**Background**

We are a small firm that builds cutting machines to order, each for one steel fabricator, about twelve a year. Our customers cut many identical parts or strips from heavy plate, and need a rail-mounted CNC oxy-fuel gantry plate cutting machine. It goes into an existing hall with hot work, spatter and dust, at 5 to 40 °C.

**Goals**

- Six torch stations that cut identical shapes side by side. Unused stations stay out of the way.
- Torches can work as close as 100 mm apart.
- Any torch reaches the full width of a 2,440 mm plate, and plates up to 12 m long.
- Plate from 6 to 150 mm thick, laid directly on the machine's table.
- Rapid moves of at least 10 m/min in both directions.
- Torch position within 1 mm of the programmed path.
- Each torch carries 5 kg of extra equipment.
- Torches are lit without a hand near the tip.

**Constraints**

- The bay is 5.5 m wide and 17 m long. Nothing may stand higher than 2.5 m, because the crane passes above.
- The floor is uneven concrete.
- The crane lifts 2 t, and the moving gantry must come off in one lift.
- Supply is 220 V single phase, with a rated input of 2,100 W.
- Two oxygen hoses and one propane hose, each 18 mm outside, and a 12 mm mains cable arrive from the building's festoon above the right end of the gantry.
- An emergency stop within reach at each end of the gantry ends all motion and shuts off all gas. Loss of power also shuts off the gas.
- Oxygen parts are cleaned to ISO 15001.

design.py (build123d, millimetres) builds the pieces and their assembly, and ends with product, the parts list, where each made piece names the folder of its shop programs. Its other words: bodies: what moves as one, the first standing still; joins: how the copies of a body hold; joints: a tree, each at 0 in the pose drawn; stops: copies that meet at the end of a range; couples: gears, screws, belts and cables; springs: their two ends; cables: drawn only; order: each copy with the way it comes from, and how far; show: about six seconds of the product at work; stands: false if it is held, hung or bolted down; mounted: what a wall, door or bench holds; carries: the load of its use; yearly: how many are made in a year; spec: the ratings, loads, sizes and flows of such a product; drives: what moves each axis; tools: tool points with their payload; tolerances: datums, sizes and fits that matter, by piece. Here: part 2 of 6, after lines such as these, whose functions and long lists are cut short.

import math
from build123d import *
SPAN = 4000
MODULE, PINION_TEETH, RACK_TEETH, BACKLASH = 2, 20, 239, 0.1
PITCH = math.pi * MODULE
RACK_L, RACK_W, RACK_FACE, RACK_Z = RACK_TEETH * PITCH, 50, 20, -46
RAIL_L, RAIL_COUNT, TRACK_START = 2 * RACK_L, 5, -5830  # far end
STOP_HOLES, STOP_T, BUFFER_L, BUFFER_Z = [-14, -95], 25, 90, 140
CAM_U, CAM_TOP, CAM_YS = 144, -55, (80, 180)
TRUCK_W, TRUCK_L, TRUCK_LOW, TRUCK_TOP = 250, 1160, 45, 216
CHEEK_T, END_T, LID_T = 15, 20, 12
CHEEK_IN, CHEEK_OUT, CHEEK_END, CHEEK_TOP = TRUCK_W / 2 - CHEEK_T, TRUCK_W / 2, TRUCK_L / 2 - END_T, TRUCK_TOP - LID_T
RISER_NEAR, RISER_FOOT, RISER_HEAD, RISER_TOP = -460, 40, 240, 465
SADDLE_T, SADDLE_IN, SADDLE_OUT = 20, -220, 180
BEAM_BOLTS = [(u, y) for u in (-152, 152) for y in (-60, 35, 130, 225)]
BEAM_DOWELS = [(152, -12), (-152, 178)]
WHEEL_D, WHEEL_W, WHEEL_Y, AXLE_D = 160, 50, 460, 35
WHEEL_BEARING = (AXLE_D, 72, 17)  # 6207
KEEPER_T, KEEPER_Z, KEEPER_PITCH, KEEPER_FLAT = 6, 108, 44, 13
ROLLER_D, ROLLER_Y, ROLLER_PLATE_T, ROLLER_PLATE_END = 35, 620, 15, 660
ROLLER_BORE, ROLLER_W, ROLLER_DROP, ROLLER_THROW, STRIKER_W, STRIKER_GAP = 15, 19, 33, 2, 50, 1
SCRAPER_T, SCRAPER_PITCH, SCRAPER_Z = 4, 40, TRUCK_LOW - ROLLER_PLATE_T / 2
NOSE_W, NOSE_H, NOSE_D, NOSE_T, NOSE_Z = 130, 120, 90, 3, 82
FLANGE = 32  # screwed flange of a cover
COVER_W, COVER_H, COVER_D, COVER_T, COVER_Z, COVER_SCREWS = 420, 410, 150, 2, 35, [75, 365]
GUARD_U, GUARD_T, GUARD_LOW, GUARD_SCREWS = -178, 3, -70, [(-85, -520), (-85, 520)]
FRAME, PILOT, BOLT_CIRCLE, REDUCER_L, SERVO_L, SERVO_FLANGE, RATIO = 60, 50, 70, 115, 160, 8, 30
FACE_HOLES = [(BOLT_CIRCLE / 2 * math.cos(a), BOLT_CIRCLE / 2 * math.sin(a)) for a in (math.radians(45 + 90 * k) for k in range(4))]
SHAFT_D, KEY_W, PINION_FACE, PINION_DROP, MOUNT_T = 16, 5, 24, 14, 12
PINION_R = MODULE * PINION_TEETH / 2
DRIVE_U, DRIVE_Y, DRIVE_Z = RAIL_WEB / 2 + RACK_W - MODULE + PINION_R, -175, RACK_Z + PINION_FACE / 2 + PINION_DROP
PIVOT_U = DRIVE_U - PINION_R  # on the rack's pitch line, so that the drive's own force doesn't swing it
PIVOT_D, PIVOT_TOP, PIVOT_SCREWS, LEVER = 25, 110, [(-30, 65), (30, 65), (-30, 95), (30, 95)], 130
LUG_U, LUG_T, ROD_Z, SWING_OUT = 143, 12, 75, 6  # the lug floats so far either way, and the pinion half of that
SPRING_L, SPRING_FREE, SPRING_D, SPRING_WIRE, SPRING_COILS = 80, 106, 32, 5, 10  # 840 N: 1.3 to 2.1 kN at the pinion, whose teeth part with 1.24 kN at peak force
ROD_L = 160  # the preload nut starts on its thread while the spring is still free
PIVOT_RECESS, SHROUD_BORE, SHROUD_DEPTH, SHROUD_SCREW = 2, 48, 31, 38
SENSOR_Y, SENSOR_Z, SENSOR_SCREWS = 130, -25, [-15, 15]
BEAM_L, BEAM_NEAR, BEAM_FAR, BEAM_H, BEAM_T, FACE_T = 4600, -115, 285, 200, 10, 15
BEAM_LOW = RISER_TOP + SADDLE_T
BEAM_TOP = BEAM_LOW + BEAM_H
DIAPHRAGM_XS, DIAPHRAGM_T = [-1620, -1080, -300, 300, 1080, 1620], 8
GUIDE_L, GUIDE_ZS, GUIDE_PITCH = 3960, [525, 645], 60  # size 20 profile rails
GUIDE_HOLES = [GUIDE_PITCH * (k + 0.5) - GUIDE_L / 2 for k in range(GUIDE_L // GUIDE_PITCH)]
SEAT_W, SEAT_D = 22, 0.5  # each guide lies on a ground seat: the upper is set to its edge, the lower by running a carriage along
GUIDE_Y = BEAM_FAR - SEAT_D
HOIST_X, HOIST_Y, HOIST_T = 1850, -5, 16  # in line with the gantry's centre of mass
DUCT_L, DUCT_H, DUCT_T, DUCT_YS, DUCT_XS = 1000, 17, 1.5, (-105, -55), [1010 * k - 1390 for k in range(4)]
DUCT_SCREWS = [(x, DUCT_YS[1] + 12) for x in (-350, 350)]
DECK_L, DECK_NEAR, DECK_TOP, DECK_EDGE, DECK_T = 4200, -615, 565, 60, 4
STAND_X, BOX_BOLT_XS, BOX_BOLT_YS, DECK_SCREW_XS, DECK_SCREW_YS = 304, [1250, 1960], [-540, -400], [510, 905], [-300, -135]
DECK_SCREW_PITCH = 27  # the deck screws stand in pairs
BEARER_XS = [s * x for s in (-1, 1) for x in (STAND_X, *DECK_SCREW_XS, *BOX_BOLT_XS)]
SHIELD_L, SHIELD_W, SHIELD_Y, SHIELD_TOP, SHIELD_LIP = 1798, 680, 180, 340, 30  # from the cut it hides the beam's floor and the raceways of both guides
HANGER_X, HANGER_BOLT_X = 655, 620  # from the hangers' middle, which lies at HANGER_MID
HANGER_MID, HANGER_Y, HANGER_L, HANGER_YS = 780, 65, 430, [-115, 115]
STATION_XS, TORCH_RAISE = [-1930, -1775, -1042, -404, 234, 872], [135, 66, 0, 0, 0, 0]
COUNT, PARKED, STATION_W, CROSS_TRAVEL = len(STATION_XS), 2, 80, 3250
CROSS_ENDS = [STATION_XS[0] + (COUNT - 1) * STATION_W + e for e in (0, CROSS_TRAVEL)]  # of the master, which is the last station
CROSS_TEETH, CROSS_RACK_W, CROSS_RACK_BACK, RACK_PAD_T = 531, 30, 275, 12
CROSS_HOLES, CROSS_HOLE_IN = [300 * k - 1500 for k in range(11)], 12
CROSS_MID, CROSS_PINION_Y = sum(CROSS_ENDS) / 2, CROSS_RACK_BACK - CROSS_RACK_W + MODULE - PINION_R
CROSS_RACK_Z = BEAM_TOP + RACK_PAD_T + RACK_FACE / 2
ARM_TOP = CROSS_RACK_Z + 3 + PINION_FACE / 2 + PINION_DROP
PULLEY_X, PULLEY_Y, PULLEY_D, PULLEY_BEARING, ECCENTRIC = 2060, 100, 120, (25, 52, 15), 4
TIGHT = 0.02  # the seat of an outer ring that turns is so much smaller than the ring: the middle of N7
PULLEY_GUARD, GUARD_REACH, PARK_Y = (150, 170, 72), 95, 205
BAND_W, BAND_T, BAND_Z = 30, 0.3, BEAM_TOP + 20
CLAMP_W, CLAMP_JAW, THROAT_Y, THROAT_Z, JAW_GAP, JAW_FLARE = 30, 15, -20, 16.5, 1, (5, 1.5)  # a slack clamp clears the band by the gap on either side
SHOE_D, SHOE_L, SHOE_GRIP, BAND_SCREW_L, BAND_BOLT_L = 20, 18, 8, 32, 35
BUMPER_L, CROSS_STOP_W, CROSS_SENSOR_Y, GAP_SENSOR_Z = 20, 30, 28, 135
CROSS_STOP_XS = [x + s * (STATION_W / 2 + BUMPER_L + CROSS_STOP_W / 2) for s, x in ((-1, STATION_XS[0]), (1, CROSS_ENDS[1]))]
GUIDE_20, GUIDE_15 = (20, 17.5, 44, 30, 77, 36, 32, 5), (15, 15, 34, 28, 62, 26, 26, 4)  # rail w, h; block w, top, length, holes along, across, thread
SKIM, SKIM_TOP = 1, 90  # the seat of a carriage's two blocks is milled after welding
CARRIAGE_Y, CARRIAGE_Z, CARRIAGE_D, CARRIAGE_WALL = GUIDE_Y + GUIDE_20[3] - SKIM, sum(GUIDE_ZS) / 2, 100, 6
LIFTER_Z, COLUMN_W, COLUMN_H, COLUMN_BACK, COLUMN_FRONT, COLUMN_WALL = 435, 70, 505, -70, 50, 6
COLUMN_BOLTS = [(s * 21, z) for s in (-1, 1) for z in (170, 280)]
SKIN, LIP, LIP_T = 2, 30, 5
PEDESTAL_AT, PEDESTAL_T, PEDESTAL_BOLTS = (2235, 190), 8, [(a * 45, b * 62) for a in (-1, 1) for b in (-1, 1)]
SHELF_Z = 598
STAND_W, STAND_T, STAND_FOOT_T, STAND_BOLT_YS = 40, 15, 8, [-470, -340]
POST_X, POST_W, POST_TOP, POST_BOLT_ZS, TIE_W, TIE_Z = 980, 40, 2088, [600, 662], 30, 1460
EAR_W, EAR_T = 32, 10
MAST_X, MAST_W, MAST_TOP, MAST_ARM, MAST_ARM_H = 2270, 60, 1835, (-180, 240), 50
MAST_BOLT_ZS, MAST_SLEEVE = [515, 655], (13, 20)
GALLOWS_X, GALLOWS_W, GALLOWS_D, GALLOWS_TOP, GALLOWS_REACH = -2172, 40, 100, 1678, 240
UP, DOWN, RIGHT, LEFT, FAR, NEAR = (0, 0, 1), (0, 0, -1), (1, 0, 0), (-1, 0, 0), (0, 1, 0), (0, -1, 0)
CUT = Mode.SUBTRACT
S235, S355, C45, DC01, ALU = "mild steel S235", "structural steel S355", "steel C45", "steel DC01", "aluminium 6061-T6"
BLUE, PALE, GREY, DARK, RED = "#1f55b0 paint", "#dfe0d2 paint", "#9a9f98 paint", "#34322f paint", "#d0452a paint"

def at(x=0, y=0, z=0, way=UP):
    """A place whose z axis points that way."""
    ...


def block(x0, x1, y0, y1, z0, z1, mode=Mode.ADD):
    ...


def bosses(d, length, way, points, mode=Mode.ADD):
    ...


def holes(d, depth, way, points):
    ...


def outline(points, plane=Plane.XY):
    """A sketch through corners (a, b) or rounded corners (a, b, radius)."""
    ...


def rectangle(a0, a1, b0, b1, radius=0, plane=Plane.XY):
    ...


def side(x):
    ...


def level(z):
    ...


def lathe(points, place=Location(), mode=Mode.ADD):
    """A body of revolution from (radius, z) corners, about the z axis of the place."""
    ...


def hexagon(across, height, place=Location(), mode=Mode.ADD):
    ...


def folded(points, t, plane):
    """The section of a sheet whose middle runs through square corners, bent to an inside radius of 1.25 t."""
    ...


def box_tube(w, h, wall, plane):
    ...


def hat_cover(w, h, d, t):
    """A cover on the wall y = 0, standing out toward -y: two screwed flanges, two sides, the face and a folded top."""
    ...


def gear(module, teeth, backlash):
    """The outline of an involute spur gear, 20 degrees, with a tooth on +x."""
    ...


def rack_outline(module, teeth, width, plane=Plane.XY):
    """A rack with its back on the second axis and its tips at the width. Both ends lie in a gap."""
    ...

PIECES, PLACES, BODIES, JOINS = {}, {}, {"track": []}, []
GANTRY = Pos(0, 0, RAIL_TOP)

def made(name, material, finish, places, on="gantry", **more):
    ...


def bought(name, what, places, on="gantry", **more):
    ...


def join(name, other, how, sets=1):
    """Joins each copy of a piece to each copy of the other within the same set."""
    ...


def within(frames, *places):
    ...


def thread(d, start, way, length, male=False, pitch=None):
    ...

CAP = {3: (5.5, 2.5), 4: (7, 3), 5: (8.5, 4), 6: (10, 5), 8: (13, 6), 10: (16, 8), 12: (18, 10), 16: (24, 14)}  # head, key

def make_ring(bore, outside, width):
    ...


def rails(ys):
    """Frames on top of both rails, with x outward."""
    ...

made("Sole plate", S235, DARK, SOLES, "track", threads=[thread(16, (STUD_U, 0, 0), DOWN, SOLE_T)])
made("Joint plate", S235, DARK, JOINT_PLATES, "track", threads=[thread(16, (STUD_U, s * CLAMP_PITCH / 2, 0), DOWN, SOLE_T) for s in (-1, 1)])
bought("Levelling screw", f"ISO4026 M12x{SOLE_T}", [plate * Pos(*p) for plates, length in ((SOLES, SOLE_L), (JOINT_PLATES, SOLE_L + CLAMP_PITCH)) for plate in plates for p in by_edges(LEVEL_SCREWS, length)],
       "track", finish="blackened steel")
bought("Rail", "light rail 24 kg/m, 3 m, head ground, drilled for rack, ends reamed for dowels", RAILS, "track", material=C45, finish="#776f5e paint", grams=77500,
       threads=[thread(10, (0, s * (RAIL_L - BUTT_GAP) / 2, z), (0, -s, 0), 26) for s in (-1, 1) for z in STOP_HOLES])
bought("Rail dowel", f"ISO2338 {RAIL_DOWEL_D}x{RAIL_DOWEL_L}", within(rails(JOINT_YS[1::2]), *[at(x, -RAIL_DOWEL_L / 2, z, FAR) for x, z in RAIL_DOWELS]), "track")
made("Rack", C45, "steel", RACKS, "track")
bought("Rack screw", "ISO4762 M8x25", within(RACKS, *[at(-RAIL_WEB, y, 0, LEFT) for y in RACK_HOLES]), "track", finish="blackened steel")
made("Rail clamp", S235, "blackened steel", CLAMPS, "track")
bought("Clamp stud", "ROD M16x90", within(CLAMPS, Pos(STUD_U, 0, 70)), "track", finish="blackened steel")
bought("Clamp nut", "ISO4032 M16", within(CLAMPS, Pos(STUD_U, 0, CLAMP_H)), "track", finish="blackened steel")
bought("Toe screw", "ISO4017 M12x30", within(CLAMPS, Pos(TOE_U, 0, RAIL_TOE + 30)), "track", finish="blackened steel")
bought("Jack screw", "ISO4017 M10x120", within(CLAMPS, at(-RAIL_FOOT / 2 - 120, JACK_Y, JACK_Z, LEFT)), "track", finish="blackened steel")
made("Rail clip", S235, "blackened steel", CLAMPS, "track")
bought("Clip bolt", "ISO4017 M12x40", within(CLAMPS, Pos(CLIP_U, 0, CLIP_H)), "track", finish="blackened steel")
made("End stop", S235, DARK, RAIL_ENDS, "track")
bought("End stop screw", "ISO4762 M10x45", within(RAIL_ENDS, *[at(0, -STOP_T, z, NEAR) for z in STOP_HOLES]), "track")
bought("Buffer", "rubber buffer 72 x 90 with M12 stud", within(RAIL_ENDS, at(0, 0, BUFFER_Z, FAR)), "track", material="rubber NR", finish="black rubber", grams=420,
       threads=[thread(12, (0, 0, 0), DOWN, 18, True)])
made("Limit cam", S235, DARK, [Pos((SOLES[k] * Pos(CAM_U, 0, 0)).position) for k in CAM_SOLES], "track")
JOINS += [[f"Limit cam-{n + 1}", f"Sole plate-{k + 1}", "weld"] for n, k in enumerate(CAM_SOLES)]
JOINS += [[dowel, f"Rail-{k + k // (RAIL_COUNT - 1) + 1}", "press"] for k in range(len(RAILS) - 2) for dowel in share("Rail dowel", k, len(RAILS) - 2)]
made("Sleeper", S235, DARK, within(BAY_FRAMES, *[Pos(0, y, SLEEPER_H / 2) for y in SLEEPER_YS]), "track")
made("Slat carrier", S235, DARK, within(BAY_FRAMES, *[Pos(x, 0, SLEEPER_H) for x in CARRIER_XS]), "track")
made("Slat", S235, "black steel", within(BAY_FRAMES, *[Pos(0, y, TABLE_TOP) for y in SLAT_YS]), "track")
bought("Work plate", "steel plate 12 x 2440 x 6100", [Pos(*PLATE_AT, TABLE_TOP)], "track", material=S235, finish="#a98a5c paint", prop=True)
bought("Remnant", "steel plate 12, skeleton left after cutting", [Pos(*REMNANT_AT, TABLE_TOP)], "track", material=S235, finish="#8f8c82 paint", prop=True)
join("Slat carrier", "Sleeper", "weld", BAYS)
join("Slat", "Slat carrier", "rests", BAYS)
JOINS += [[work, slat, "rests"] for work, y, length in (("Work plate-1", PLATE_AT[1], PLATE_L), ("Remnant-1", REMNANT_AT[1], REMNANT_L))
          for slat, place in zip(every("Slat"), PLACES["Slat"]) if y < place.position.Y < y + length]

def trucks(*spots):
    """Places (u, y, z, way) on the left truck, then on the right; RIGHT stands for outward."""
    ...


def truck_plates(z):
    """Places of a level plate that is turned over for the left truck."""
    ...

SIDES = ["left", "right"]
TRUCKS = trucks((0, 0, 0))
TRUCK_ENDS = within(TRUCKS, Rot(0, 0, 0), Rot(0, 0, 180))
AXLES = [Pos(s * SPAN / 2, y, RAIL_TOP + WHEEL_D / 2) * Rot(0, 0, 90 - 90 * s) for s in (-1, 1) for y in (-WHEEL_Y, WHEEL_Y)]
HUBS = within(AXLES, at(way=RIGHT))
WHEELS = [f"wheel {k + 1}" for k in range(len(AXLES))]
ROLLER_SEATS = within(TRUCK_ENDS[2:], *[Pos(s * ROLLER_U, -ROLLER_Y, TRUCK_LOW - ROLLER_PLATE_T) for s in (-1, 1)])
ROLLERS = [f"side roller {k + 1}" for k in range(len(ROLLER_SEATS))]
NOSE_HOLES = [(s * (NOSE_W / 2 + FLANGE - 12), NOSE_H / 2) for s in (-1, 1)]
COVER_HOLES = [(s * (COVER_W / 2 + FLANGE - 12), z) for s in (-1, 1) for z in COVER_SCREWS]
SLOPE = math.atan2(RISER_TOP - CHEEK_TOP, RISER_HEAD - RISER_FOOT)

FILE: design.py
def make_sensor_bracket():
    """Carries a truck's home and limit sensor over the cams"""
    with BuildPart() as part:
        extrude(folded([(1.5, ROD_Z + 12), (1.5, SENSOR_Z - 1.5), (36, SENSOR_Z - 1.5)], 3, Plane.XZ), 26, both=True)
        holes(6.6, 3, RIGHT, [(0, y, ROD_Z) for y in SENSOR_SCREWS])
        holes(12, 3, DOWN, [(CAM_U - CHEEK_OUT, 0, SENSOR_Z)])
    return part.part


def make_limit_sensor():
    """Inductive, M12 x 1, with its lock nut on z = 0 and its face toward -z."""
    with BuildPart() as part:
        lathe([(0, -27), (6, -27), (6, 15), (3, 19), (0, 19)])
        hexagon(17, 4)
    return part.part


made("Inner cheek", S235, BLUE, trucks((CHEEK_T / 2 - CHEEK_OUT, 0, 0)))
made("Outer cheek", S235, BLUE, trucks((CHEEK_OUT - CHEEK_T / 2, 0, 0)), threads=[thread(10, (-CHEEK_T / 2, DRIVE_Y + s * LEVER, ROD_Z), RIGHT, CHEEK_T) for s in (-1, 1)])
made("Truck end", S235, BLUE, within(TRUCK_ENDS, Pos(0, -TRUCK_L / 2, 0)))
made("Short lid", S235, BLUE, truck_plates(TRUCK_TOP - LID_T / 2))
made("Long lid", S235, BLUE, truck_plates(TRUCK_TOP - LID_T / 2))
made("Riser face", S235, BLUE, trucks((0, RISER_NEAR, CHEEK_TOP)))
made("Riser slope", S235, BLUE, within(TRUCKS, Pos(0, RISER_FOOT, CHEEK_TOP) * Rot(math.degrees(SLOPE), 0, 0)))
made("Lifting lug", S235, BLUE, within(rails([-330]), Pos(-CHEEK_OUT, 0, TRUCK_TOP + 20)))
made("Saddle", S235, BLUE, truck_plates(RISER_TOP + SADDLE_T / 2))
made("Roller plate", S235, BLUE, within(TRUCK_ENDS, Pos(0, 0, TRUCK_LOW - ROLLER_PLATE_T)))
made("Wheel", C45, "steel", HUBS, WHEELS)
WHEEL_SEATS = within(HUBS, Pos(0, 0, -WHEEL_BEARING[2]), Pos(0, 0, 0))
bought("Wheel bearing outer", "ball bearing 6207-2RS C3", WHEEL_SEATS, WHEELS, material="bearing steel 100Cr6", finish="steel", grams=200)
bought("Wheel bearing inner", "ball bearing 6207-2RS C3", WHEEL_SEATS, material="bearing steel 100Cr6", finish="steel", grams=90)
bought("Circlip", "circlip DIN 472 72 x 2.5", within(HUBS, Pos(0, 0, WHEEL_BEARING[2] + 0.05)), WHEELS, material="spring steel", finish="blackened steel", grams=18, flexible=True)
made("Axle", C45, "blackened steel", HUBS)
made("Axle sleeve", S235, "blackened steel", within(HUBS, at(0, 0, -WHEEL_BEARING[2], DOWN), at(0, 0, WHEEL_BEARING[2])))
made("Keeper", S235, "zinc steel", within(AXLES, Pos(CHEEK_OUT, 0, 0)))
bought("Keeper bolt", "ISO4017 M8x20", within(AXLES, *[at(CHEEK_OUT + KEEPER_T, s * KEEPER_PITCH / 2, KEEPER_Z - WHEEL_D / 2, RIGHT) for s in (-1, 1)]))
YOKE_ROLLER = "yoke roller needle bearing NATR15-PP"
made("Roller post", C45, "blackened steel", ROLLER_SEATS)
bought("Side roller inner", YOKE_ROLLER, within(ROLLER_SEATS, Pos(0, 0, -ROLLER_DROP - ROLLER_W)), material="bearing steel 100Cr6", finish="steel", grams=45)
bought("Side roller", YOKE_ROLLER, within(PLACES["Side roller inner"], Pos(0, 0, 0.5)), ROLLERS, material="bearing steel 100Cr6", finish="steel", grams=55)
made("Roller washer", S235, "zinc steel", within(PLACES["Side roller inner"], at(way=DOWN)), folder="end_washer")
bought("Roller screw", "ISO4762 M5x12", within(PLACES["Roller washer"], Pos(0, 0, 3)))
bought("Roller bolt", "ISO4017 M12x30", within(ROLLER_SEATS, Pos(0, ROLLER_THROW, ROLLER_PLATE_T)))
made("Striker", S235, BLUE, within(TRUCK_ENDS, Pos(0, -TRUCK_L / 2, BUFFER_Z)))
made("Scraper", "brass C260", "#4a4230 paint", within(TRUCK_ENDS, Pos(0, -ROLLER_PLATE_END, 0)))
bought("Scraper screw", "ISO4762 M6x16", within(PLACES["Scraper"], *[at(s * SCRAPER_PITCH / 2, -SCRAPER_T, SCRAPER_Z, NEAR) for s in (-1, 1)]))
made("Nose", S235, BLUE, within(TRUCK_ENDS, Pos(0, -TRUCK_L / 2, NOSE_Z)))
bought("Nose screw", "ISO4762 M8x16", within(PLACES["Nose"], *[at(u, -NOSE_T, z, NEAR) for u, z in NOSE_HOLES]), finish="blackened steel")
made("Drive cover", DC01, BLUE, within(rails([DRIVE_Y]), Pos(CHEEK_OUT, 0, COVER_Z) * Rot(0, 0, 90)))
bought("Drive cover screw", "ISO7380 M6x12", within(PLACES["Drive cover"], *[at(u, -COVER_T, z, NEAR) for u, z in COVER_HOLES]))
made("Spatter guard", S235, "#77757a paint", rails([0]))
bought("Guard screw", "ISO7380 M8x12", within(rails([0]), *[Pos(*p, TRUCK_TOP + GUARD_T) for p in GUARD_SCREWS]))
for plate in ("Truck end", "Short lid", "Long lid", "Riser face", "Riser slope", "Saddle"):  # MAG fillets
    join(plate, "Inner cheek", "weld", 2)
    join(plate, "Outer cheek", "weld", 2)
join("Lifting lug", "Inner cheek", "weld", 2)
join("Roller plate", "Truck end", "weld", 4)
join("Striker", "Truck end", "weld", 4)
join("Wheel bearing outer", "Wheel", "press", 4)


# ======== Servo drives: one on each truck and one on the master carriage

SWINGS = rails([DRIVE_Y])
SWING_BODIES = [f"{s} swing" for s in SIDES]
DRIVE_FACES = [*within(SWINGS, Pos(DRIVE_U, 0, DRIVE_Z)), GANTRY * Pos(STATION_XS[-1], CROSS_PINION_Y, ARM_TOP) * Rot(0, 0, 90)]
DRIVE_BODIES = [*SWING_BODIES, f"carriage {COUNT}"]
PINIONS, ROTORS = ([f"{s} {what}" for s in (*SIDES, "cross")] for what in ("pinion", "rotor"))
MESH, CROSS_MESH = (math.degrees(along % PITCH / PINION_R) for along in (DRIVE_Y - TRACK_START, STATION_XS[-1] - CROSS_MID + CROSS_TEETH * PITCH / 2))
SHAFTS = [face * Rot(0, 0, turn) for face, turn in zip(DRIVE_FACES, (-MESH, MESH, CROSS_MESH))]


def reducer_seat(x, y, z):
    """Pilot bore and countersunk holes for a 60 frame reducer that stands at height z."""
    holes(PILOT, MOUNT_T, DOWN, [(x, y, z)])
    with Locations(*[at(x + a, y + b, z - MOUNT_T, DOWN) for a, b in FACE_HOLES]):
        CounterSinkHole(2.75, 5.6, MOUNT_T, 90)


def make_swing_plate():
    tail = LUG_U + LUG_T + 10
    corners = [(32, -55, 10), (75, -LEVER - 30, 10), (tail, -LEVER - 30, 6), (tail, 30 - LEVER, 6), (115, -55, 20), (115, LEVER + 30, 15), (32, LEVER + 30, 15)]
    with BuildPart() as part:
        extrude(outline(corners, level(DRIVE_Z - MOUNT_T)), MOUNT_T)
        reducer_seat(DRIVE_U, 0, DRIVE_Z)
        holes(5.5, MOUNT_T, DOWN, [(DRIVE_U, s * SHROUD_SCREW, DRIVE_Z) for s in (-1, 1)])
        holes(PIVOT_D, PIVOT_RECESS, DOWN, [(PIVOT_U, LEVER, DRIVE_Z)])
        with Locations(at(PIVOT_U, LEVER, DRIVE_Z - MOUNT_T, DOWN)):
            CounterSinkHole(6.5, 13.5, MOUNT_T, 90)
    return part.part


def make_spring_lug():
    with BuildPart() as part:
        extrude(outline([(-20, DRIVE_Z), (20, DRIVE_Z), (20, ROD_Z + 22, 10), (-20, ROD_Z + 22, 10)], Plane.YZ), LUG_T)
        holes(17, LUG_T, RIGHT, [(0, 0, ROD_Z)])
    return part.part


def make_pivot_block():
    face = CHEEK_IN - PIVOT_U
    with BuildPart() as part:
        block(face - 78, face, -45, 45, DRIVE_Z + 0.2, PIVOT_TOP)
        holes(PIVOT_D, PIVOT_TOP - DRIVE_Z, DOWN, [(0, 0, PIVOT_TOP)])
        holes(10, 28, LEFT, [(face, y, z) for y, z in PIVOT_SCREWS])
    return part.part


def make_pivot_pin():
    r, top = PIVOT_D / 2 - 0.02, PIVOT_TOP - DRIVE_Z
    with BuildPart() as part:
        lathe([(0, -PIVOT_RECESS), (r - 0.5, -PIVOT_RECESS), (r, 0.5 - PIVOT_RECESS), (r, top), (17, top), (17, top + 7), (16, top + 8), (0, top + 8)])
        holes(12, 30, UP, [(0, 0, -PIVOT_RECESS)])
    return part.part


def make_mesh_spring():
    return make_ring(SPRING_D - 2 * SPRING_WIRE, SPRING_D, SPRING_L)


def make_spring_seat():
    """Its spigot guides the spring, and stops the pinion before its teeth can jump. Without the preload nut the drive swings clear."""
    with BuildPart() as part:
        lathe([(5.5, SWING_OUT - SPRING_L), (9.5, SWING_OUT - SPRING_L), (10, SWING_OUT + 0.5 - SPRING_L), (10, 0), (17, 0), (17, 5), (5.5, 5)])
    return part.part


def make_reducer():
    with BuildPart() as part:
        for z, height in ((0, 16), (REDUCER_L - 36, 36)):
            extrude(rectangle(-FRAME / 2, FRAME / 2, -FRAME / 2, FRAME / 2, 4, level(z)), height)
        lathe([(0, -5), (PILOT / 2 - 0.5, -5), (PILOT / 2 - 0.01, -4.5), (PILOT / 2 - 0.01, 0), (FRAME / 2 - 1, 0), (FRAME / 2 - 1, REDUCER_L), (0, REDUCER_L)])
        holes(22.1, REDUCER_L + 5, UP, [(0, 0, -5)])
        holes(PILOT, 4, DOWN, [(0, 0, REDUCER_L)])
        holes(5, 12, UP, [(*p, 0) for p in FACE_HOLES])
        holes(5, 12, DOWN, [(*p, REDUCER_L) for p in FACE_HOLES])
    return part.part


def make_reducer_output():
    end, r = 1 - PINION_DROP - PINION_FACE, SHAFT_D / 2 - 0.01
    with BuildPart() as part:
        lathe([(0, end), (r - 0.5, end), (r, end + 0.5), (r, -PINION_DROP), (11, -PINION_DROP), (11, 60), (0, 60)])
        block(0, r + 2, 0.02 - KEY_W / 2, KEY_W / 2 - 0.02, end + 2, -PINION_DROP - 2)  # DIN 6885 key 5 x 5
        holes(5, 15, UP, [(0, 0, end)])
    return part.part


def make_reducer_input():
    with BuildPart() as part:
        lathe([(0, 60.1), (11, 60.1), (11, REDUCER_L - 6), (7, REDUCER_L - 6), (7, REDUCER_L - 30), (0, REDUCER_L - 30)])
        block(0, 9.2, -KEY_W / 2, KEY_W / 2, REDUCER_L - 30, REDUCER_L, CUT)
    return part.part


def make_servo_motor():
    """Its brake lies behind the rotor, and is drawn solid"""
    a = FRAME / 2
    with BuildPart() as part:
        extrude(rectangle(-a, a, -a, a, 4), SERVO_L)
        holes(13, SERVO_L, UP, [(1.06 * x, 1.06 * y, SERVO_FLANGE) for x, y in FACE_HOLES])
        holes(5.5, SERVO_FLANGE, UP, [(*p, 0) for p in FACE_HOLES])
        bosses(PILOT - 0.02, 3, DOWN, [(0, 0, 0)])
        holes(14.1, 100, UP, [(0, 0, -3)])
        holes(33, 65.2, UP, [(0, 0, 14.9)])
        for z in (70, 105):  # keyed sockets: power, encoder
            block(a, a + 14, -10, 10, z - 8, z + 8)
    return part.part


def make_servo_rotor():
    with BuildPart() as part:
        lathe([(0, -30), (6.5, -30), (7, -29.5), (7, 15), (16, 15), (16, 80), (7, 80), (7, 96.9), (0, 96.9)])
        block(0, 9, -KEY_W / 2, KEY_W / 2, -28, -8)
    return part.part


def make_pinion():
    with BuildPart() as part:
        extrude(gear(MODULE, PINION_TEETH, BACKLASH), PINION_FACE)
        holes(SHAFT_D, PINION_FACE, UP, [(0, 0, 0)])
        block(0, SHAFT_D / 2 + 2.3, -KEY_W / 2, KEY_W / 2, 0, PINION_FACE, CUT)  # DIN 6885 keyway
    return part.part


def make_pinion_guard():
    """Shuts the pinion in, up to 2 from the rack's tips."""
    with BuildPart() as part:
        block(MODULE + 2 - PINION_R, SHROUD_BORE / 2 + 4, -SHROUD_SCREW - 8, SHROUD_SCREW + 8, -SHROUD_DEPTH - 2, 0)
        holes(SHROUD_BORE, SHROUD_DEPTH, DOWN, [(0, 0, 0)])
        holes(11, SHROUD_DEPTH + 2, DOWN, [(0, 0, 0)])
        holes(5, 14, DOWN, [(0, s * SHROUD_SCREW, 0) for s in (-1, 1)])
    return part.part


def make_end_washer():
    return make_ring(5.5, 26, 3)


REDUCER = "planetary reducer 60 frame, 30:1, 44 N m, taper roller output for 3.2 kN radial"
SERVO = "AC servo motor 400 W 220 V, 1.27 N m, 3000 rpm, 17 bit encoder, with spring-set brake 24 V 10 W, 1.3 N m, rated for emergency stops of 40 J"
made("Swing plate", S235, BLUE, SWINGS, SWING_BODIES)
made("Spring lug", S235, BLUE, within(SWINGS, Pos(LUG_U, -LEVER, 0)), SWING_BODIES)
made("Pivot block", "cast iron", "blackened steel", within(SWINGS, Pos(PIVOT_U, LEVER, 0)))
bought("Pivot block screw", "ISO4762 M10x35", within(SWINGS, *[at(CHEEK_OUT, LEVER + y, z, RIGHT) for y, z in PIVOT_SCREWS]))
made("Pivot pin", C45, "blackened steel", within(SWINGS, Pos(PIVOT_U, LEVER, DRIVE_Z)), SWING_BODIES)
bought("Pivot screw", "ISO10642 M12x35", within(SWINGS, at(PIVOT_U, LEVER, DRIVE_Z - MOUNT_T, DOWN)), SWING_BODIES)
SPRING_FOOT = LUG_U + LUG_T
bought("Spring rod", f"ROD M10x{ROD_L}", within(SWINGS, at(CHEEK_IN + ROD_L, -LEVER, ROD_Z, RIGHT)))
# The spring holds the pinion in the rack without backlash. This nut locks the rod, and catches the lug only when the truck is lifted off.
bought("Backlash nut", "ISO7040 M10", within(SWINGS, at(CHEEK_OUT, -LEVER, ROD_Z, RIGHT)))
made("Mesh spring", "spring steel", "blackened steel", within(SWINGS, at(SPRING_FOOT, -LEVER, ROD_Z, RIGHT)))
made("Spring seat", S235, "zinc steel", within(SWINGS, at(SPRING_FOOT + SPRING_L, -LEVER, ROD_Z, RIGHT)))
bought("Preload nut", "ISO7040 M10", within(PLACES["Spring seat"], Pos(0, 0, 5)))
bought("Reducer", REDUCER, DRIVE_FACES, DRIVE_BODIES, material=ALU, finish="aluminium", grams=1100,
       threads=[thread(5, (*p, z), way, 12) for p in FACE_HOLES for z, way in ((0, UP), (REDUCER_L, DOWN))])
bought("Reducer output", REDUCER, SHAFTS, PINIONS, material=C45, finish="steel", grams=350, threads=[thread(5, (0, 0, 1 - PINION_DROP - PINION_FACE), UP, 15)])
bought("Reducer input", REDUCER, DRIVE_FACES, ROTORS, material=C45, finish="steel", grams=120)
bought("Reducer screw", "ISO10642 M5x20", within(DRIVE_FACES, *[at(*p, -MOUNT_T, DOWN) for p in FACE_HOLES]), DRIVE_BODIES)
bought("Servo motor", SERVO, within(DRIVE_FACES, Pos(0, 0, REDUCER_L)), DRIVE_BODIES, material=ALU, finish="black paint", grams=1400)
bought("Servo rotor", SERVO, PLACES["Servo motor"], ROTORS, material=C45, finish="steel", grams=450)
bought("Servo screw", "ISO4762 M5x16", within(PLACES["Servo motor"], *[Pos(*p, SERVO_FLANGE) for p in FACE_HOLES]), DRIVE_BODIES)
made("Pinion", "alloy steel 42CrMo4", "steel", within(SHAFTS, Pos(0, 0, -PINION_DROP - PINION_FACE)), PINIONS)
made("End washer", S235, "zinc steel", within(PLACES["Pinion"], at(way=DOWN)), PINIONS)
bought("Pinion screw", "ISO4762 M5x16", within(PLACES["End washer"], Pos(0, 0, 3)), PINIONS)
made("Pinion guard", ALU, "black anodised aluminium", [face * Pos(0, 0, -MOUNT_T) * Rot(0, 0, turn) for face, turn in zip(DRIVE_FACES, (0, 0, 180))], DRIVE_BODIES)
bought("Pinion guard screw", "ISO4762 M5x20", within(DRIVE_FACES, *[Pos(0, s * SHROUD_SCREW, 0) for s in (-1, 1)]), DRIVE_BODIES)
join("Spring lug", "Swing plate", "weld", 2)


# ======== Beam: a welded box of four wide flats. It is stress-relieved and straightened to 0.3; then the guide seats and the rack pad, too long for the mill, are ground

WEB_H = BEAM_H - 2 * BEAM_T
BEAM_IN = (BEAM_NEAR + BEAM_T, BEAM_FAR - FACE_T)
SEAT_ZS = [z + (SEAT_W - GUIDE_20[0]) / 2 - CARRIAGE_Z for z in GUIDE_ZS]
ENDS = [GANTRY * Pos(s * (BEAM_L - DIAPHRAGM_T) / 2, 0, BEAM_LOW + BEAM_T) for s in (-1, 1)]
SHIELDS = [GANTRY * Pos(s * HANGER_MID, SHIELD_Y, SHIELD_TOP) * Rot(0, 0, 90 - 90 * s) for s in (-1, 1)]
HANGER_BOLTS = [(s * HANGER_MID + e * HANGER_BOLT_X, HANGER_Y + y) for s in (-1, 1) for e in (-1, 1) for y in HANGER_YS]
STRAP_HOLES = [(s * DECK_SCREW_PITCH / 2, y) for s in (-1, 1) for y in DECK_SCREW_YS]
EAR_XS = [s * POST_X + e * (POST_W + EAR_W) / 2 for s in (-1, 1) for e in (-1, 1)]
PULLEYS = [GANTRY * Pos(s * PULLEY_X, PULLEY_Y, BAND_Z) for s in (-1, 1)]
PULLEY_BODIES = [f"{s} pulley" for s in SIDES]
PULLEY_GUARDS = [GANTRY * Plane((s * (PULLEY_X - GUARD_REACH), PULLEY_Y, BEAM_TOP), (0, -s, 0), (s, 0, 0)).location for s in (-1, 1)]
PULLEY_GUARD_HOLES = [s * (PULLEY_GUARD[0] / 2 + FLANGE - 12) for s in (-1, 1)]
CROSS_STOPS = [GANTRY * Pos(x, BEAM_FAR, CARRIAGE_Z) * Rot(0, turn, 0) for x, turn in zip(CROSS_STOP_XS, (0, 180))]
CROSS_SENSORS = [GANTRY * Pos(x, CROSS_SENSOR_Y, BEAM_TOP) for x in (CROSS_ENDS[0] - 10, CROSS_ENDS[1] + 10)]
CROSS_STOP_SCREWS, CROSS_SENSOR_SCREWS, CROSS_SENSOR_Z = [-20, 20], [(-16, -16), (16, -16)], ARM_TOP - MOUNT_T / 2 - BEAM_TOP


def gantry(*spots):
    return [GANTRY * at(*spot) for spot in spots]


def make_beam_floor():
    with BuildPart() as part:
        block(-BEAM_L / 2, BEAM_L / 2, BEAM_NEAR, BEAM_FAR, 0, BEAM_T)
        for d, spots in ((17.5, BEAM_BOLTS), (12, BEAM_DOWELS)):
            holes(d, BEAM_T, UP, [(s * (SPAN / 2 + u), y, 0) for s in (-1, 1) for u, y in spots])
        holes(8, BEAM_T, UP, [(*p, 0) for p in HANGER_BOLTS])
    return part.part


def make_beam_top():
    with BuildPart() as part:
        block(-BEAM_L / 2, BEAM_L / 2, BEAM_NEAR, BEAM_FAR, -BEAM_T, 0)
        holes(10, BEAM_T, DOWN, [(s * PULLEY_X, PULLEY_Y + ECCENTRIC, 0) for s in (-1, 1)])
        holes(6, BEAM_T, DOWN, [(s * PULLEY_X, PULLEY_Y + y, 0) for s in (-1, 1) for y in PULLEY_GUARD_HOLES])
        holes(8, BEAM_T, DOWN, [(PEDESTAL_AT[0] + x, PEDESTAL_AT[1] + y, 0) for x, y in PEDESTAL_BOLTS])
        holes(5, BEAM_T, DOWN, [(p.position.X + x, CROSS_SENSOR_Y + y, 0) for p in CROSS_SENSORS for x, y in CROSS_SENSOR_SCREWS])
        holes(5, BEAM_T, DOWN, [(middle + x, y, 0) for middle in DUCT_XS for x, y in DUCT_SCREWS])
    return part.part


def make_rear_web():
    with BuildPart() as part:
        block(-BEAM_L / 2, BEAM_L / 2, 0, BEAM_T, -WEB_H / 2, WEB_H / 2)
        holes(10, BEAM_T, FAR, [(x, 0, z - CARRIAGE_Z) for x in (*EAR_XS, GALLOWS_X) for z in POST_BOLT_ZS])
        holes(12, BEAM_T, FAR, [(MAST_X, 0, z - CARRIAGE_Z) for z in MAST_BOLT_ZS])
    return part.part


def make_guide_web():
    with BuildPart() as part:
        block(-BEAM_L / 2, BEAM_L / 2, -FACE_T, 0, -WEB_H / 2, WEB_H / 2)
        for z in SEAT_ZS:
            block(-BEAM_L / 2, BEAM_L / 2, -SEAT_D, 0, z - SEAT_W / 2, z + SEAT_W / 2, CUT)
        holes(5, FACE_T, NEAR, [(x, 0, z - CARRIAGE_Z) for x in GUIDE_HOLES for z in GUIDE_ZS])
        holes(8, FACE_T, NEAR, [(x, 0, z) for x in CROSS_STOP_XS for z in CROSS_STOP_SCREWS])
    return part.part


def make_diaphragm():
    with BuildPart() as part:
        block(-DIAPHRAGM_T / 2, DIAPHRAGM_T / 2, *BEAM_IN, 0, WEB_H)
        chamfer(part.edges().filter_by(Axis.X), 15)
        holes(90, DIAPHRAGM_T, RIGHT, [(-DIAPHRAGM_T / 2, sum(BEAM_IN) / 2, WEB_H / 2)])
    return part.part


def make_beam_end():
    with BuildPart() as part:
        block(-DIAPHRAGM_T / 2, DIAPHRAGM_T / 2, *BEAM_IN, 0, WEB_H)
        holes(9, DIAPHRAGM_T, RIGHT, [(-DIAPHRAGM_T / 2, sum(BEAM_IN) / 2, 25)])  # vent
    return part.part


def make_bolt_pad():
    ys = sorted({y for _, y in BEAM_BOLTS})
    with BuildPart() as part:
        block(-40, 40, ys[0] - 30, ys[-1] + 30, 0, 20)
        holes(16, 20, UP, [(0, y, 0) for y in ys])
    return part.part


def make_deck_bearer():
    with BuildPart() as part:
        block(-10, 10, DECK_NEAR + 10, BEAM_NEAR, -40, 0)
        holes(8, 22, DOWN, [(0, y, 0) for y in {*BOX_BOLT_YS, *DECK_SCREW_YS, *STAND_BOLT_YS}])
    return part.part


def deck(s):
    top, near = -DECK_T / 2, DECK_NEAR + DECK_T / 2
    extrude(folded([(near, -DECK_EDGE), (near, top), (BEAM_NEAR - 1, top)], DECK_T, side(s * 0.5)), s * (DECK_L / 2 - 0.5))
    for xs, ys in ((BOX_BOLT_XS, BOX_BOLT_YS), (DECK_SCREW_XS, DECK_SCREW_YS), ([STAND_X], STAND_BOLT_YS)):
        holes(9, DECK_T, DOWN, [(s * x, y, 0) for x in xs for y in ys])
    holes(8, DECK_T, DOWN, [(s * (x + DECK_SCREW_PITCH), y, 0) for x in DECK_SCREW_XS for y in DECK_SCREW_YS])


def make_left_deck():
    with BuildPart() as part:
        deck(-1)
    return part.part


def make_right_deck():
    with BuildPart() as part:
        deck(1)
    return part.part


def make_end_shelf():
    with BuildPart() as part:
        extrude(outline([(0, 0), (0, 130), (-100, 130, 8), (-100, 0, 8)]), 8)
        holes(5, 8, UP, [(-52, 75 + s * 42, 0) for s in (-1, 1)])
    return part.part


def make_shelf_gusset():
    with BuildPart() as part:
        extrude(outline([(0, 0), (0, 68), (-20, 68), (-85, 18), (-85, 0)], Plane.XZ), -8)
    return part.part


def make_heat_shield():
    edge = (SHIELD_W - SKIN) / 2
    with BuildPart() as part:
        extrude(folded([(-edge, -SHIELD_LIP), (-edge, -SKIN / 2), (edge, -SKIN / 2), (edge, -SHIELD_LIP)], SKIN, side(2 - HANGER_MID)), SHIELD_L)
        ys = sorted({s * (HANGER_Y + y - SHIELD_Y) for s in (-1, 1) for y in HANGER_YS})
        holes(20, SKIN, DOWN, [(s * HANGER_BOLT_X, y, 0) for s in (-1, 1) for y in ys])  # for the driver, either way round
    return part.part


def make_shield_hanger():
    top = BEAM_LOW - SHIELD_TOP
    with BuildPart() as part:
        extrude(folded([(-62, 1.5), (-1.5, 1.5), (-1.5, top - 1.5), (-62, top - 1.5)], 3, Plane.XZ), HANGER_L / 2, both=True)
        for d, z in ((20, 0), (9, top - 3)):
            holes(d, 3, UP, [(HANGER_BOLT_X - HANGER_X, y, z) for y in HANGER_YS])
    return part.part


def rail_section(size, play, plane):
    """A profile rail on y = 0, with its two ball grooves."""
    half, h = size[0] / 2 + play, size[1] + play
    edge = [(0, half), (0.35 * h, half), (0.45 * h, half - 2), (0.6 * h, half - 2), (0.7 * h, half), (h, half)]
    return outline([*edge, *[(a, -b) for a, b in edge[::-1]]], plane)


def make_profile_rail(size, length, spots):
    d = size[-1]
    with BuildPart() as part:
        extrude(rail_section(size, 0, Plane.YZ), length / 2, both=True)
        holes(d + 0.6, size[1], FAR, [(x, 0, 0) for x in spots])
        holes(CAP[d][0] + 1, size[1], FAR, [(x, 9, 0) for x in spots])
    return part.part


def block_holes(size):
    return [(a * size[5] / 2, size[3], b * size[6] / 2) for a in (-1, 1) for b in (-1, 1)]


def make_ball_block(size):
    with BuildPart() as part:
        block(-size[4] / 2, size[4] / 2, 4.5, size[3] - 1, 0.5 - size[2] / 2, size[2] / 2 - 0.5)
        block(-size[4] / 3, size[4] / 3, 4.5, size[3], -size[2] / 2, size[2] / 2)
        extrude(rail_section(size, 0.03, Plane.YZ), size[4], both=True, mode=CUT)
        holes(size[-1], 7, NEAR, block_holes(size))
    return part.part


def make_rack_pad():
    with BuildPart() as part:
        block(-CROSS_TEETH * PITCH / 2, CROSS_TEETH * PITCH / 2, -10, 15, 0, RACK_PAD_T)
        holes(6, RACK_PAD_T, UP, [(x, 0, 0) for x in CROSS_HOLES])
    return part.part


def make_cross_rack():
    with BuildPart() as part:
        extrude(rack_outline(MODULE, CROSS_TEETH, CROSS_RACK_W), RACK_FACE / 2, both=True)
        holes(7.5, RACK_FACE, DOWN, [(CROSS_HOLE_IN, y, RACK_FACE / 2) for y in CROSS_HOLES])  # oversize, to set the backlash
    return part.part


def make_band_pulley():
    r, half, seat = PULLEY_D / 2, BAND_W / 2, (PULLEY_BEARING[1] - TIGHT) / 2
    with BuildPart() as part:  # seat for two 6205
        lathe([(seat, -half - 2), (seat + 1, -half - 3), (r + 4, -half - 3), (r + 4, -half - 0.2), (r, -half - 0.2), (r, half + 0.2), (r + 4, half + 0.2),
               (r + 4, half + 12), (seat - 3, half + 12), (seat - 3, half), (seat, half)])
    return part.part

def make_pulley_post():
    """Its bolt hole lies off centre: turning the post tensions the band."""
    r, half = PULLEY_BEARING[0] / 2 - 0.005, BAND_W / 2
    with BuildPart() as part:
        lathe([(0, -half - 4.5), (r - 0.5, -half - 4.5), (r, -half - 4), (r, half), (16, half), (16, half + 20), (0, half + 20)])
        holes(11, 60, DOWN, [(0, ECCENTRIC, half + 20)])
        holes(6.5, 16 + ECCENTRIC, FAR, [(0, -16, half + 14)])  # for a hook spanner
    return part.part


def make_pulley_spacer():
    return make_ring(PULLEY_BEARING[0] + 0.2, 32, BAND_Z - BAND_W / 2 - BEAM_TOP)


def make_band():
    """The tight clamps hold its far run over against their jaws."""
    with BuildPart() as part:
        with BuildSketch():
            for r, mode in ((PULLEY_D / 2 + BAND_T, Mode.ADD), (PULLEY_D / 2, CUT)):
                with BuildLine():
                    Line((-PULLEY_X, -r), (PULLEY_X, -r))
                    Polyline((-PULLEY_X, r), (STATION_XS[PARKED] - CLAMP_W / 2, r + JAW_GAP), (STATION_XS[-1] + CLAMP_W / 2, r + JAW_GAP), (PULLEY_X, r))
                    for s in (-1, 1):
                        ThreePointArc((s * PULLEY_X, -r), (s * (PULLEY_X + r), 0), (s * PULLEY_X, r))
                make_face(mode=mode)
        extrude(amount=BAND_W / 2, both=True)
    return part.part


def make_pulley_guard():
    with BuildPart() as part:
        hat_cover(*PULLEY_GUARD, SKIN)
        holes(6.6, SKIN, NEAR, [(u, 0, GUARD_REACH) for u in PULLEY_GUARD_HOLES])
    return part.part


def make_cable_strap():
    """Holds the cables down on the deck"""
    (near, far), low, high = DECK_SCREW_YS, SKIN / 2, 23
    with BuildPart() as part:
        extrude(folded([(near - 12, low), (near + 20, low), (near + 20, high), (far - 20, high), (far - 20, low), (far + 12, low)], SKIN, Plane.YZ), DECK_SCREW_PITCH / 2 + 11, both=True)
        holes(9, SKIN, UP, [(*p, 0) for p in STRAP_HOLES])
    return part.part


def make_cable_duct():
    """Keeps sparks and the band off the cables on top of the beam."""
    (near, far), low = DUCT_YS, DUCT_T / 2
    with BuildPart() as part:
        extrude(folded([(near, 0.3), (near, DUCT_H), (far, DUCT_H), (far, low), (far + 21, low)], DUCT_T, Plane.YZ), DUCT_L / 2, both=True)
        holes(5.5, DUCT_T, UP, [(*p, 0) for p in DUCT_SCREWS])
    return part.part


def make_hoist_eye():
    """The whole gantry hangs level from a spreader on these two, for setting up and for changing a drive"""
    with BuildPart() as part:
        extrude(outline([(-60, 0), (60, 0), (30, 80, 25), (-30, 80, 25)], Plane.XZ), HOIST_T / 2, both=True)
        holes(26, HOIST_T, FAR, [(0, -HOIST_T / 2, 45)])  # shackle, 2 t
    return part.part


def make_gap_flag():
    """Stands for a neighbour on the left of the first carriage"""
    with BuildPart() as part:
        extrude(rectangle(-60, CARRIAGE_Y + CARRIAGE_D / 2 + 25 - BEAM_FAR, 0, 60, 3, Plane.YZ), -8)
    return part.part


def make_cross_stop():
    with BuildPart() as part:
        block(-CROSS_STOP_W / 2, CROSS_STOP_W / 2, 0, 70, -30, 30)
        holes(9, 70, FAR, [(0, 0, z) for z in CROSS_STOP_SCREWS])
        holes(6, CROSS_STOP_W, LEFT, [(CROSS_STOP_W / 2, 55, 0)])
    return part.part


def make_bumper():
    with BuildPart() as part:
        lathe([(0, -12), (3, -12), (3, 0), (12.5, 0), (12.5, BUMPER_L, 3), (0, BUMPER_L)])
    return part.part


def make_sensor_angle():
    with BuildPart() as part:
        extrude(folded([(-26, 1.5), (1.5, 1.5), (1.5, CROSS_SENSOR_Z + 14)], 3, Plane.YZ), 25, both=True)
        holes(5.5, 3, UP, [(*p, 0) for p in CROSS_SENSOR_SCREWS])
        holes(12, 3, FAR, [(0, 0, CROSS_SENSOR_Z)])
    return part.part


GUIDE = "profile rail guide size 20, sealed ball blocks with metal scrapers"
made("Beam floor", S355, BLUE, gantry((0, 0, BEAM_LOW)))
made("Beam top", S355, BLUE, gantry((0, 0, BEAM_TOP)))
made("Rear web", S355, BLUE, gantry((0, BEAM_NEAR, CARRIAGE_Z)))
made("Guide web", S355, BLUE, gantry((0, BEAM_FAR, CARRIAGE_Z)))
made("Diaphragm", S355, BLUE, gantry(*[(x, 0, BEAM_LOW + BEAM_T) for x in DIAPHRAGM_XS]))
made("Beam end", S355, BLUE, ENDS)
made("Bolt pad", S355, BLUE, trucks(*[(u, 0, BEAM_LOW + BEAM_T) for u, _ in BEAM_DOWELS]))
made("Deck bearer", S235, BLUE, gantry(*[(x, 0, DECK_TOP - DECK_T) for x in BEARER_XS]))
made("Rack pad", S235, BLUE, gantry((CROSS_MID, CROSS_RACK_BACK - CROSS_HOLE_IN, BEAM_TOP)))
made("End shelf", S235, BLUE, gantry((-BEAM_L / 2, BEAM_NEAR, SHELF_Z)))
made("Shelf gusset", S235, BLUE, within(PLACES["End shelf"], Pos(0, 0, 8)))
made("Hoist eye", S355, BLUE, gantry(*[(s * HOIST_X, HOIST_Y, BEAM_TOP) for s in (-1, 1)]))
made("Gap flag", S235, BLUE, gantry((STATION_XS[0] - STATION_W / 2 - 4, BEAM_FAR, BEAM_TOP)))
bought("Beam bolt", "ISO4762 M16x50", trucks(*[(*p, RISER_TOP, DOWN) for p in BEAM_BOLTS]))
bought("Beam dowel", "ISO2338 12x30", trucks(*[(*p, RISER_TOP) for p in BEAM_DOWELS]))
made("Left deck", S235, GREY, gantry((0, 0, DECK_TOP)))
made("Right deck", S235, GREY, gantry((0, 0, DECK_TOP)))
made("Cable strap", DC01, GREY, gantry(*[(s * (x + DECK_SCREW_PITCH / 2), 0, DECK_TOP) for s in (-1, 1) for x in DECK_SCREW_XS]))
bought("Deck screw", "ISO7380 M8x20", within(PLACES["Cable strap"], *[Pos(*p, SKIN) for p in STRAP_HOLES]), finish="blackened steel")
made("Cable duct", DC01, DARK, gantry(*[(x, 0, BEAM_TOP) for x in DUCT_XS]))
bought("Duct screw", "ISO7380 M5x10", within(PLACES["Cable duct"], *[Pos(*p, DUCT_T) for p in DUCT_SCREWS]))
made("Heat shield", DC01, "#b9b8ad paint", SHIELDS)
made("Shield hanger", DC01, "#b9b8ad paint", [GANTRY * Pos(s * HANGER_MID + e * HANGER_X, HANGER_Y, SHIELD_TOP) * Rot(0, 0, 90 - 90 * e) for s in (-1, 1) for e in (-1, 1)])
bought("Hanger screw", "ISO4762 M8x12", gantry(*[(*p, BEAM_LOW - 3, DOWN) for p in HANGER_BOLTS]))
bought("Cross guide", GUIDE, gantry(*[(0, GUIDE_Y, z) for z in GUIDE_ZS]), material="hardened shaft steel", finish="steel", grams=8800)
bought("Guide screw", "ISO4762 M5x20", within(PLACES["Cross guide"], *[at(x, 9, 0, FAR) for x in GUIDE_HOLES]))
made("Cross rack", C45, "steel", [GANTRY * Pos(CROSS_MID, CROSS_RACK_BACK, CROSS_RACK_Z) * Rot(0, 0, -90)])
bought("Cross rack screw", "ISO7380 M6x30", within(PLACES["Cross rack"], *[Pos(CROSS_HOLE_IN, y, RACK_FACE / 2) for y in CROSS_HOLES]))
made("Band pulley", ALU, "aluminium", PULLEYS, PULLEY_BODIES)
PULLEY_SEATS = within(PULLEYS, Pos(0, 0, 0), Pos(0, 0, -PULLEY_BEARING[2]))
bought("Pulley bearing outer", "BEARING 6205", PULLEY_SEATS, PULLEY_BODIES)
bought("Pulley bearing inner", "BEARING 6205", PULLEY_SEATS)
made("Pulley post", C45, "blackened steel", PULLEYS)
made("Pulley spacer", S235, "blackened steel", within(PULLEYS, Pos(0, 0, BEAM_TOP - BAND_Z)))
bought("Pulley bolt", "ISO4762 M10x65", within(PULLEYS, Pos(0, ECCENTRIC, BAND_W / 2 + 20)))
made("Pulley guard", DC01, BLUE, PULLEY_GUARDS)
bought("Pulley guard screw", "ISO7380 M6x10", within(PULLEY_GUARDS, *[at(u, -SKIN, GUARD_REACH, NEAR) for u in PULLEY_GUARD_HOLES]))
# The band is threaded through the clamps and riveted beside the master, where the lap never meets a pulley. It is drawn closed and at rest
bought("Band", "steel belt 30 x 0.3 with riveted lap joint", gantry((0, PULLEY_Y, BAND_Z)), material="stainless spring steel 301", finish="blackened steel", grams=610, flexible=True)
made("Cross stop", S235, BLUE, CROSS_STOPS)
bought("Cross stop screw", "ISO4762 M8x80", within(CROSS_STOPS, *[at(0, 70, z, FAR) for z in CROSS_STOP_SCREWS]))
bought("Bumper", "rubber buffer 25 x 20 with M6 stud", within(CROSS_STOPS, at(CROSS_STOP_W / 2, 55, 0, RIGHT)), material="rubber NR", finish="black rubber", grams=18,
       threads=[thread(6, (0, 0, 0), DOWN, 12, True)])
made("Sensor angle", S235, "zinc steel", CROSS_SENSORS)
bought("Sensor angle screw", "ISO4762 M5x12", within(CROSS_SENSORS, *[Pos(*p, 3) for p in CROSS_SENSOR_SCREWS]))
made("Sensor bracket", S235, "zinc steel", within(rails([SENSOR_Y]), Pos(CHEEK_OUT, 0, 0)))
bought("Sensor bracket screw", "ISO4762 M6x12", within(PLACES["Sensor bracket"], *[at(3, y, ROD_Z, RIGHT) for y in SENSOR_SCREWS]))
bought("Limit sensor", "inductive limit switch M12, 4 mm range, 24 V, normally closed", within(CROSS_SENSORS, at(0, 0, CROSS_SENSOR_Z, NEAR)) + within(PLACES["Sensor bracket"], Pos(CAM_U - CHEEK_OUT, 0, SENSOR_Z)),
       material="brass C360", finish="chrome", grams=30, threads=[thread(12, (0, 0, 0), DOWN, 27, True, 1)])
for plate, others in (("Beam floor", ("Rear web", "Guide web", "Diaphragm", "Beam end", "Bolt pad")), ("Rear web", ("Diaphragm", "Beam end", "Deck bearer", "Shelf gusset")),
                      ("Guide web", ("Diaphragm", "Beam end")), ("Beam top", ("Rear web", "Guide web", "Beam end", "Rack pad", "Hoist eye", "Gap flag"))):
    for other in others:  # MAG; the flats, the rack pad and the bolt pads are drilled after welding
        join(other, plate, "weld")
JOINS += [["End shelf-1", other, "weld"] for other in ("Beam end-1", "Shelf gusset-1")]
join("Shield hanger", "Heat shield", "weld", 2)
join("Beam dowel", "Saddle", "press", 2)
join("Pulley bearing outer", "Band pulley", "press", 2)


# ======== Carriages

CARRIAGE_BODIES, LIFT_BODIES, SCREW_BODIES, TORCH_BODIES, KNOB_BODIES = ([f"{what} {k + 1}" for k in range(COUNT)] for what in ("carriage", "lift", "lift screw", "torch", "trim knob"))
CARRIAGES = gantry(*[(x, CARRIAGE_Y, CARRIAGE_Z) for x in STATION_XS])
BAND_CLAMPS = gantry(*[(x, PULLEY_Y + PULLEY_D / 2, BAND_Z) for x in STATION_XS])
ARMS = within(CARRIAGES, Pos(0, 0, ARM_TOP - CARRIAGE_Z))
BLOCK_SCREWS = [(x, z + guide - CARRIAGE_Z) for guide in GUIDE_ZS for x, _, z in block_holes(GUIDE_20)]


def make_carriage():
    with BuildPart() as part:
        extrude(box_tube(STATION_W, CARRIAGE_D, CARRIAGE_WALL, Plane((0, CARRIAGE_D / 2, -95))), 260)
        block(-STATION_W / 2, STATION_W / 2, 0, SKIM, -95, SKIM_TOP, CUT)
        holes(18, CARRIAGE_WALL, RIGHT, [(-STATION_W / 2, CARRIAGE_D / 2, GAP_SENSOR_Z)])
        holes(5.5, CARRIAGE_WALL, FAR, [(x, 0, z) for x, z in BLOCK_SCREWS])
        holes(11, CARRIAGE_WALL, NEAR, [(x, CARRIAGE_D, z) for x, z in BLOCK_SCREWS])  # for the driver
        holes(6, CARRIAGE_WALL, NEAR, [(x, CARRIAGE_D, LIFTER_Z + z - CARRIAGE_Z) for x, z in COLUMN_BOLTS])
    return part.part


def make_carriage_arm():
    with BuildPart() as part:
        block(-25, 25, PULLEY_Y + PULLEY_D / 2 + THROAT_Y - CLAMP_JAW - 5 - CARRIAGE_Y, 0, -MOUNT_T, 0)
        holes(8, MOUNT_T, DOWN, [(0, PARK_Y - CARRIAGE_Y, 0)])
    return part.part


def make_drive_arm():
    """Its long tail is the flag for the cross limit sensors."""
    tail = CROSS_SENSOR_Y + 30 - CARRIAGE_Y
    half = [(28, 0), (46, -45, 20), (46, -130, 20), (25, tail, 3)]
    with BuildPart() as part:
        extrude(outline([*half, *[(-p[0], *p[1:]) for p in half[::-1]]], level(-MOUNT_T)), MOUNT_T)
        reducer_seat(0, CROSS_PINION_Y - CARRIAGE_Y, 0)
        holes(5.5, MOUNT_T, DOWN, [(s * SHROUD_SCREW, CROSS_PINION_Y - CARRIAGE_Y, 0) for s in (-1, 1)])
    return part.part


def make_band_clamp():
    """A shoe presses the band on the flat of the far jaw, whose ends are flared."""
    top, jaw, half = ARM_TOP - MOUNT_T - BAND_Z, BAND_T + JAW_GAP, CLAMP_W / 2
    edge = [(half, THROAT_Y), (half, jaw + JAW_FLARE[1]), (half - JAW_FLARE[0], jaw)]
    with BuildPart() as part:
        block(-half, half, THROAT_Y - CLAMP_JAW, CLAMP_JAW, -12, top)
        extrude(outline([*edge, *[(-x, y) for x, y in edge[::-1]]], level(THROAT_Z)), -BAND_W, mode=CUT)
        holes(8, CLAMP_JAW, NEAR, [(0, THROAT_Y, 0)])
    return part.part


def make_band_shoe():
    """Its face stands still while the screw turns. The ball joint is drawn solid"""
    r = SHOE_D / 2
    with BuildPart() as part:
        lathe([(0, 0), (r, 0, 1), (r, 4), (7, 9), (6, 9), (6, SHOE_L), (0, SHOE_L)])
        holes(8, SHOE_GRIP + 2, DOWN, [(0, 0, SHOE_L)])
    return part.part


def make_gap_sensor():
    """Inductive, M18 x 1, with its lock nut on z = 0. Its face lies just inside the carriage's wall."""
    with BuildPart() as part:
        lathe([(0, 0.3 - CARRIAGE_WALL), (9, 0.3 - CARRIAGE_WALL), (9, 26), (3, 30), (0, 30)])
        hexagon(24, 4)
    return part.part


def make_clamp_lever(length):
    """Its handle lifts off a serration, and so needs room for only part of a turn."""
    with BuildPart() as part:
        lathe([(0, -length), (3.5, -length), (4, 0.5 - length), (4, 0), (7, 0), (7, 5), (9, 5), (9, 24, 2), (0, 24)])
        extrude(outline([(0, 11), (63, 21, 2), (63, 28, 2), (0, 22)], Plane.XZ), 5, both=True)
    return part.part


def make_hand_screw(length):
    with BuildPart() as part:
        lathe([(0, -length), (3.5, -length), (4, 0.5 - length), (4, 0), (7, 0), (7, 8), (12.5, 9), (12.5, 19, 2), (0, 19)])
        with PolarLocations(14.5, 6):
            Cylinder(4, 60, mode=CUT)
    return part.part


def clamp_levers(name, length, places, on):
    bought(name, f"adjustable clamp lever 63 with screw M8 x {length}", places, on, material=C45, finish="black paint", grams=70, threads=[thread(8, (0, 0, 0), DOWN, length, True)])


made("Carriage", S235, BLUE, CARRIAGES, CARRIAGE_BODIES)
made("Carriage arm", S235, BLUE, ARMS[:-1], CARRIAGE_BODIES[:-1])
made("Drive arm", S235, BLUE, ARMS[-1:], CARRIAGE_BODIES[-1])
made("Band clamp", S235, BLUE, BAND_CLAMPS, CARRIAGE_BODIES, threads=[thread(8, (0, THROAT_Y, 0), NEAR, CLAMP_JAW)])
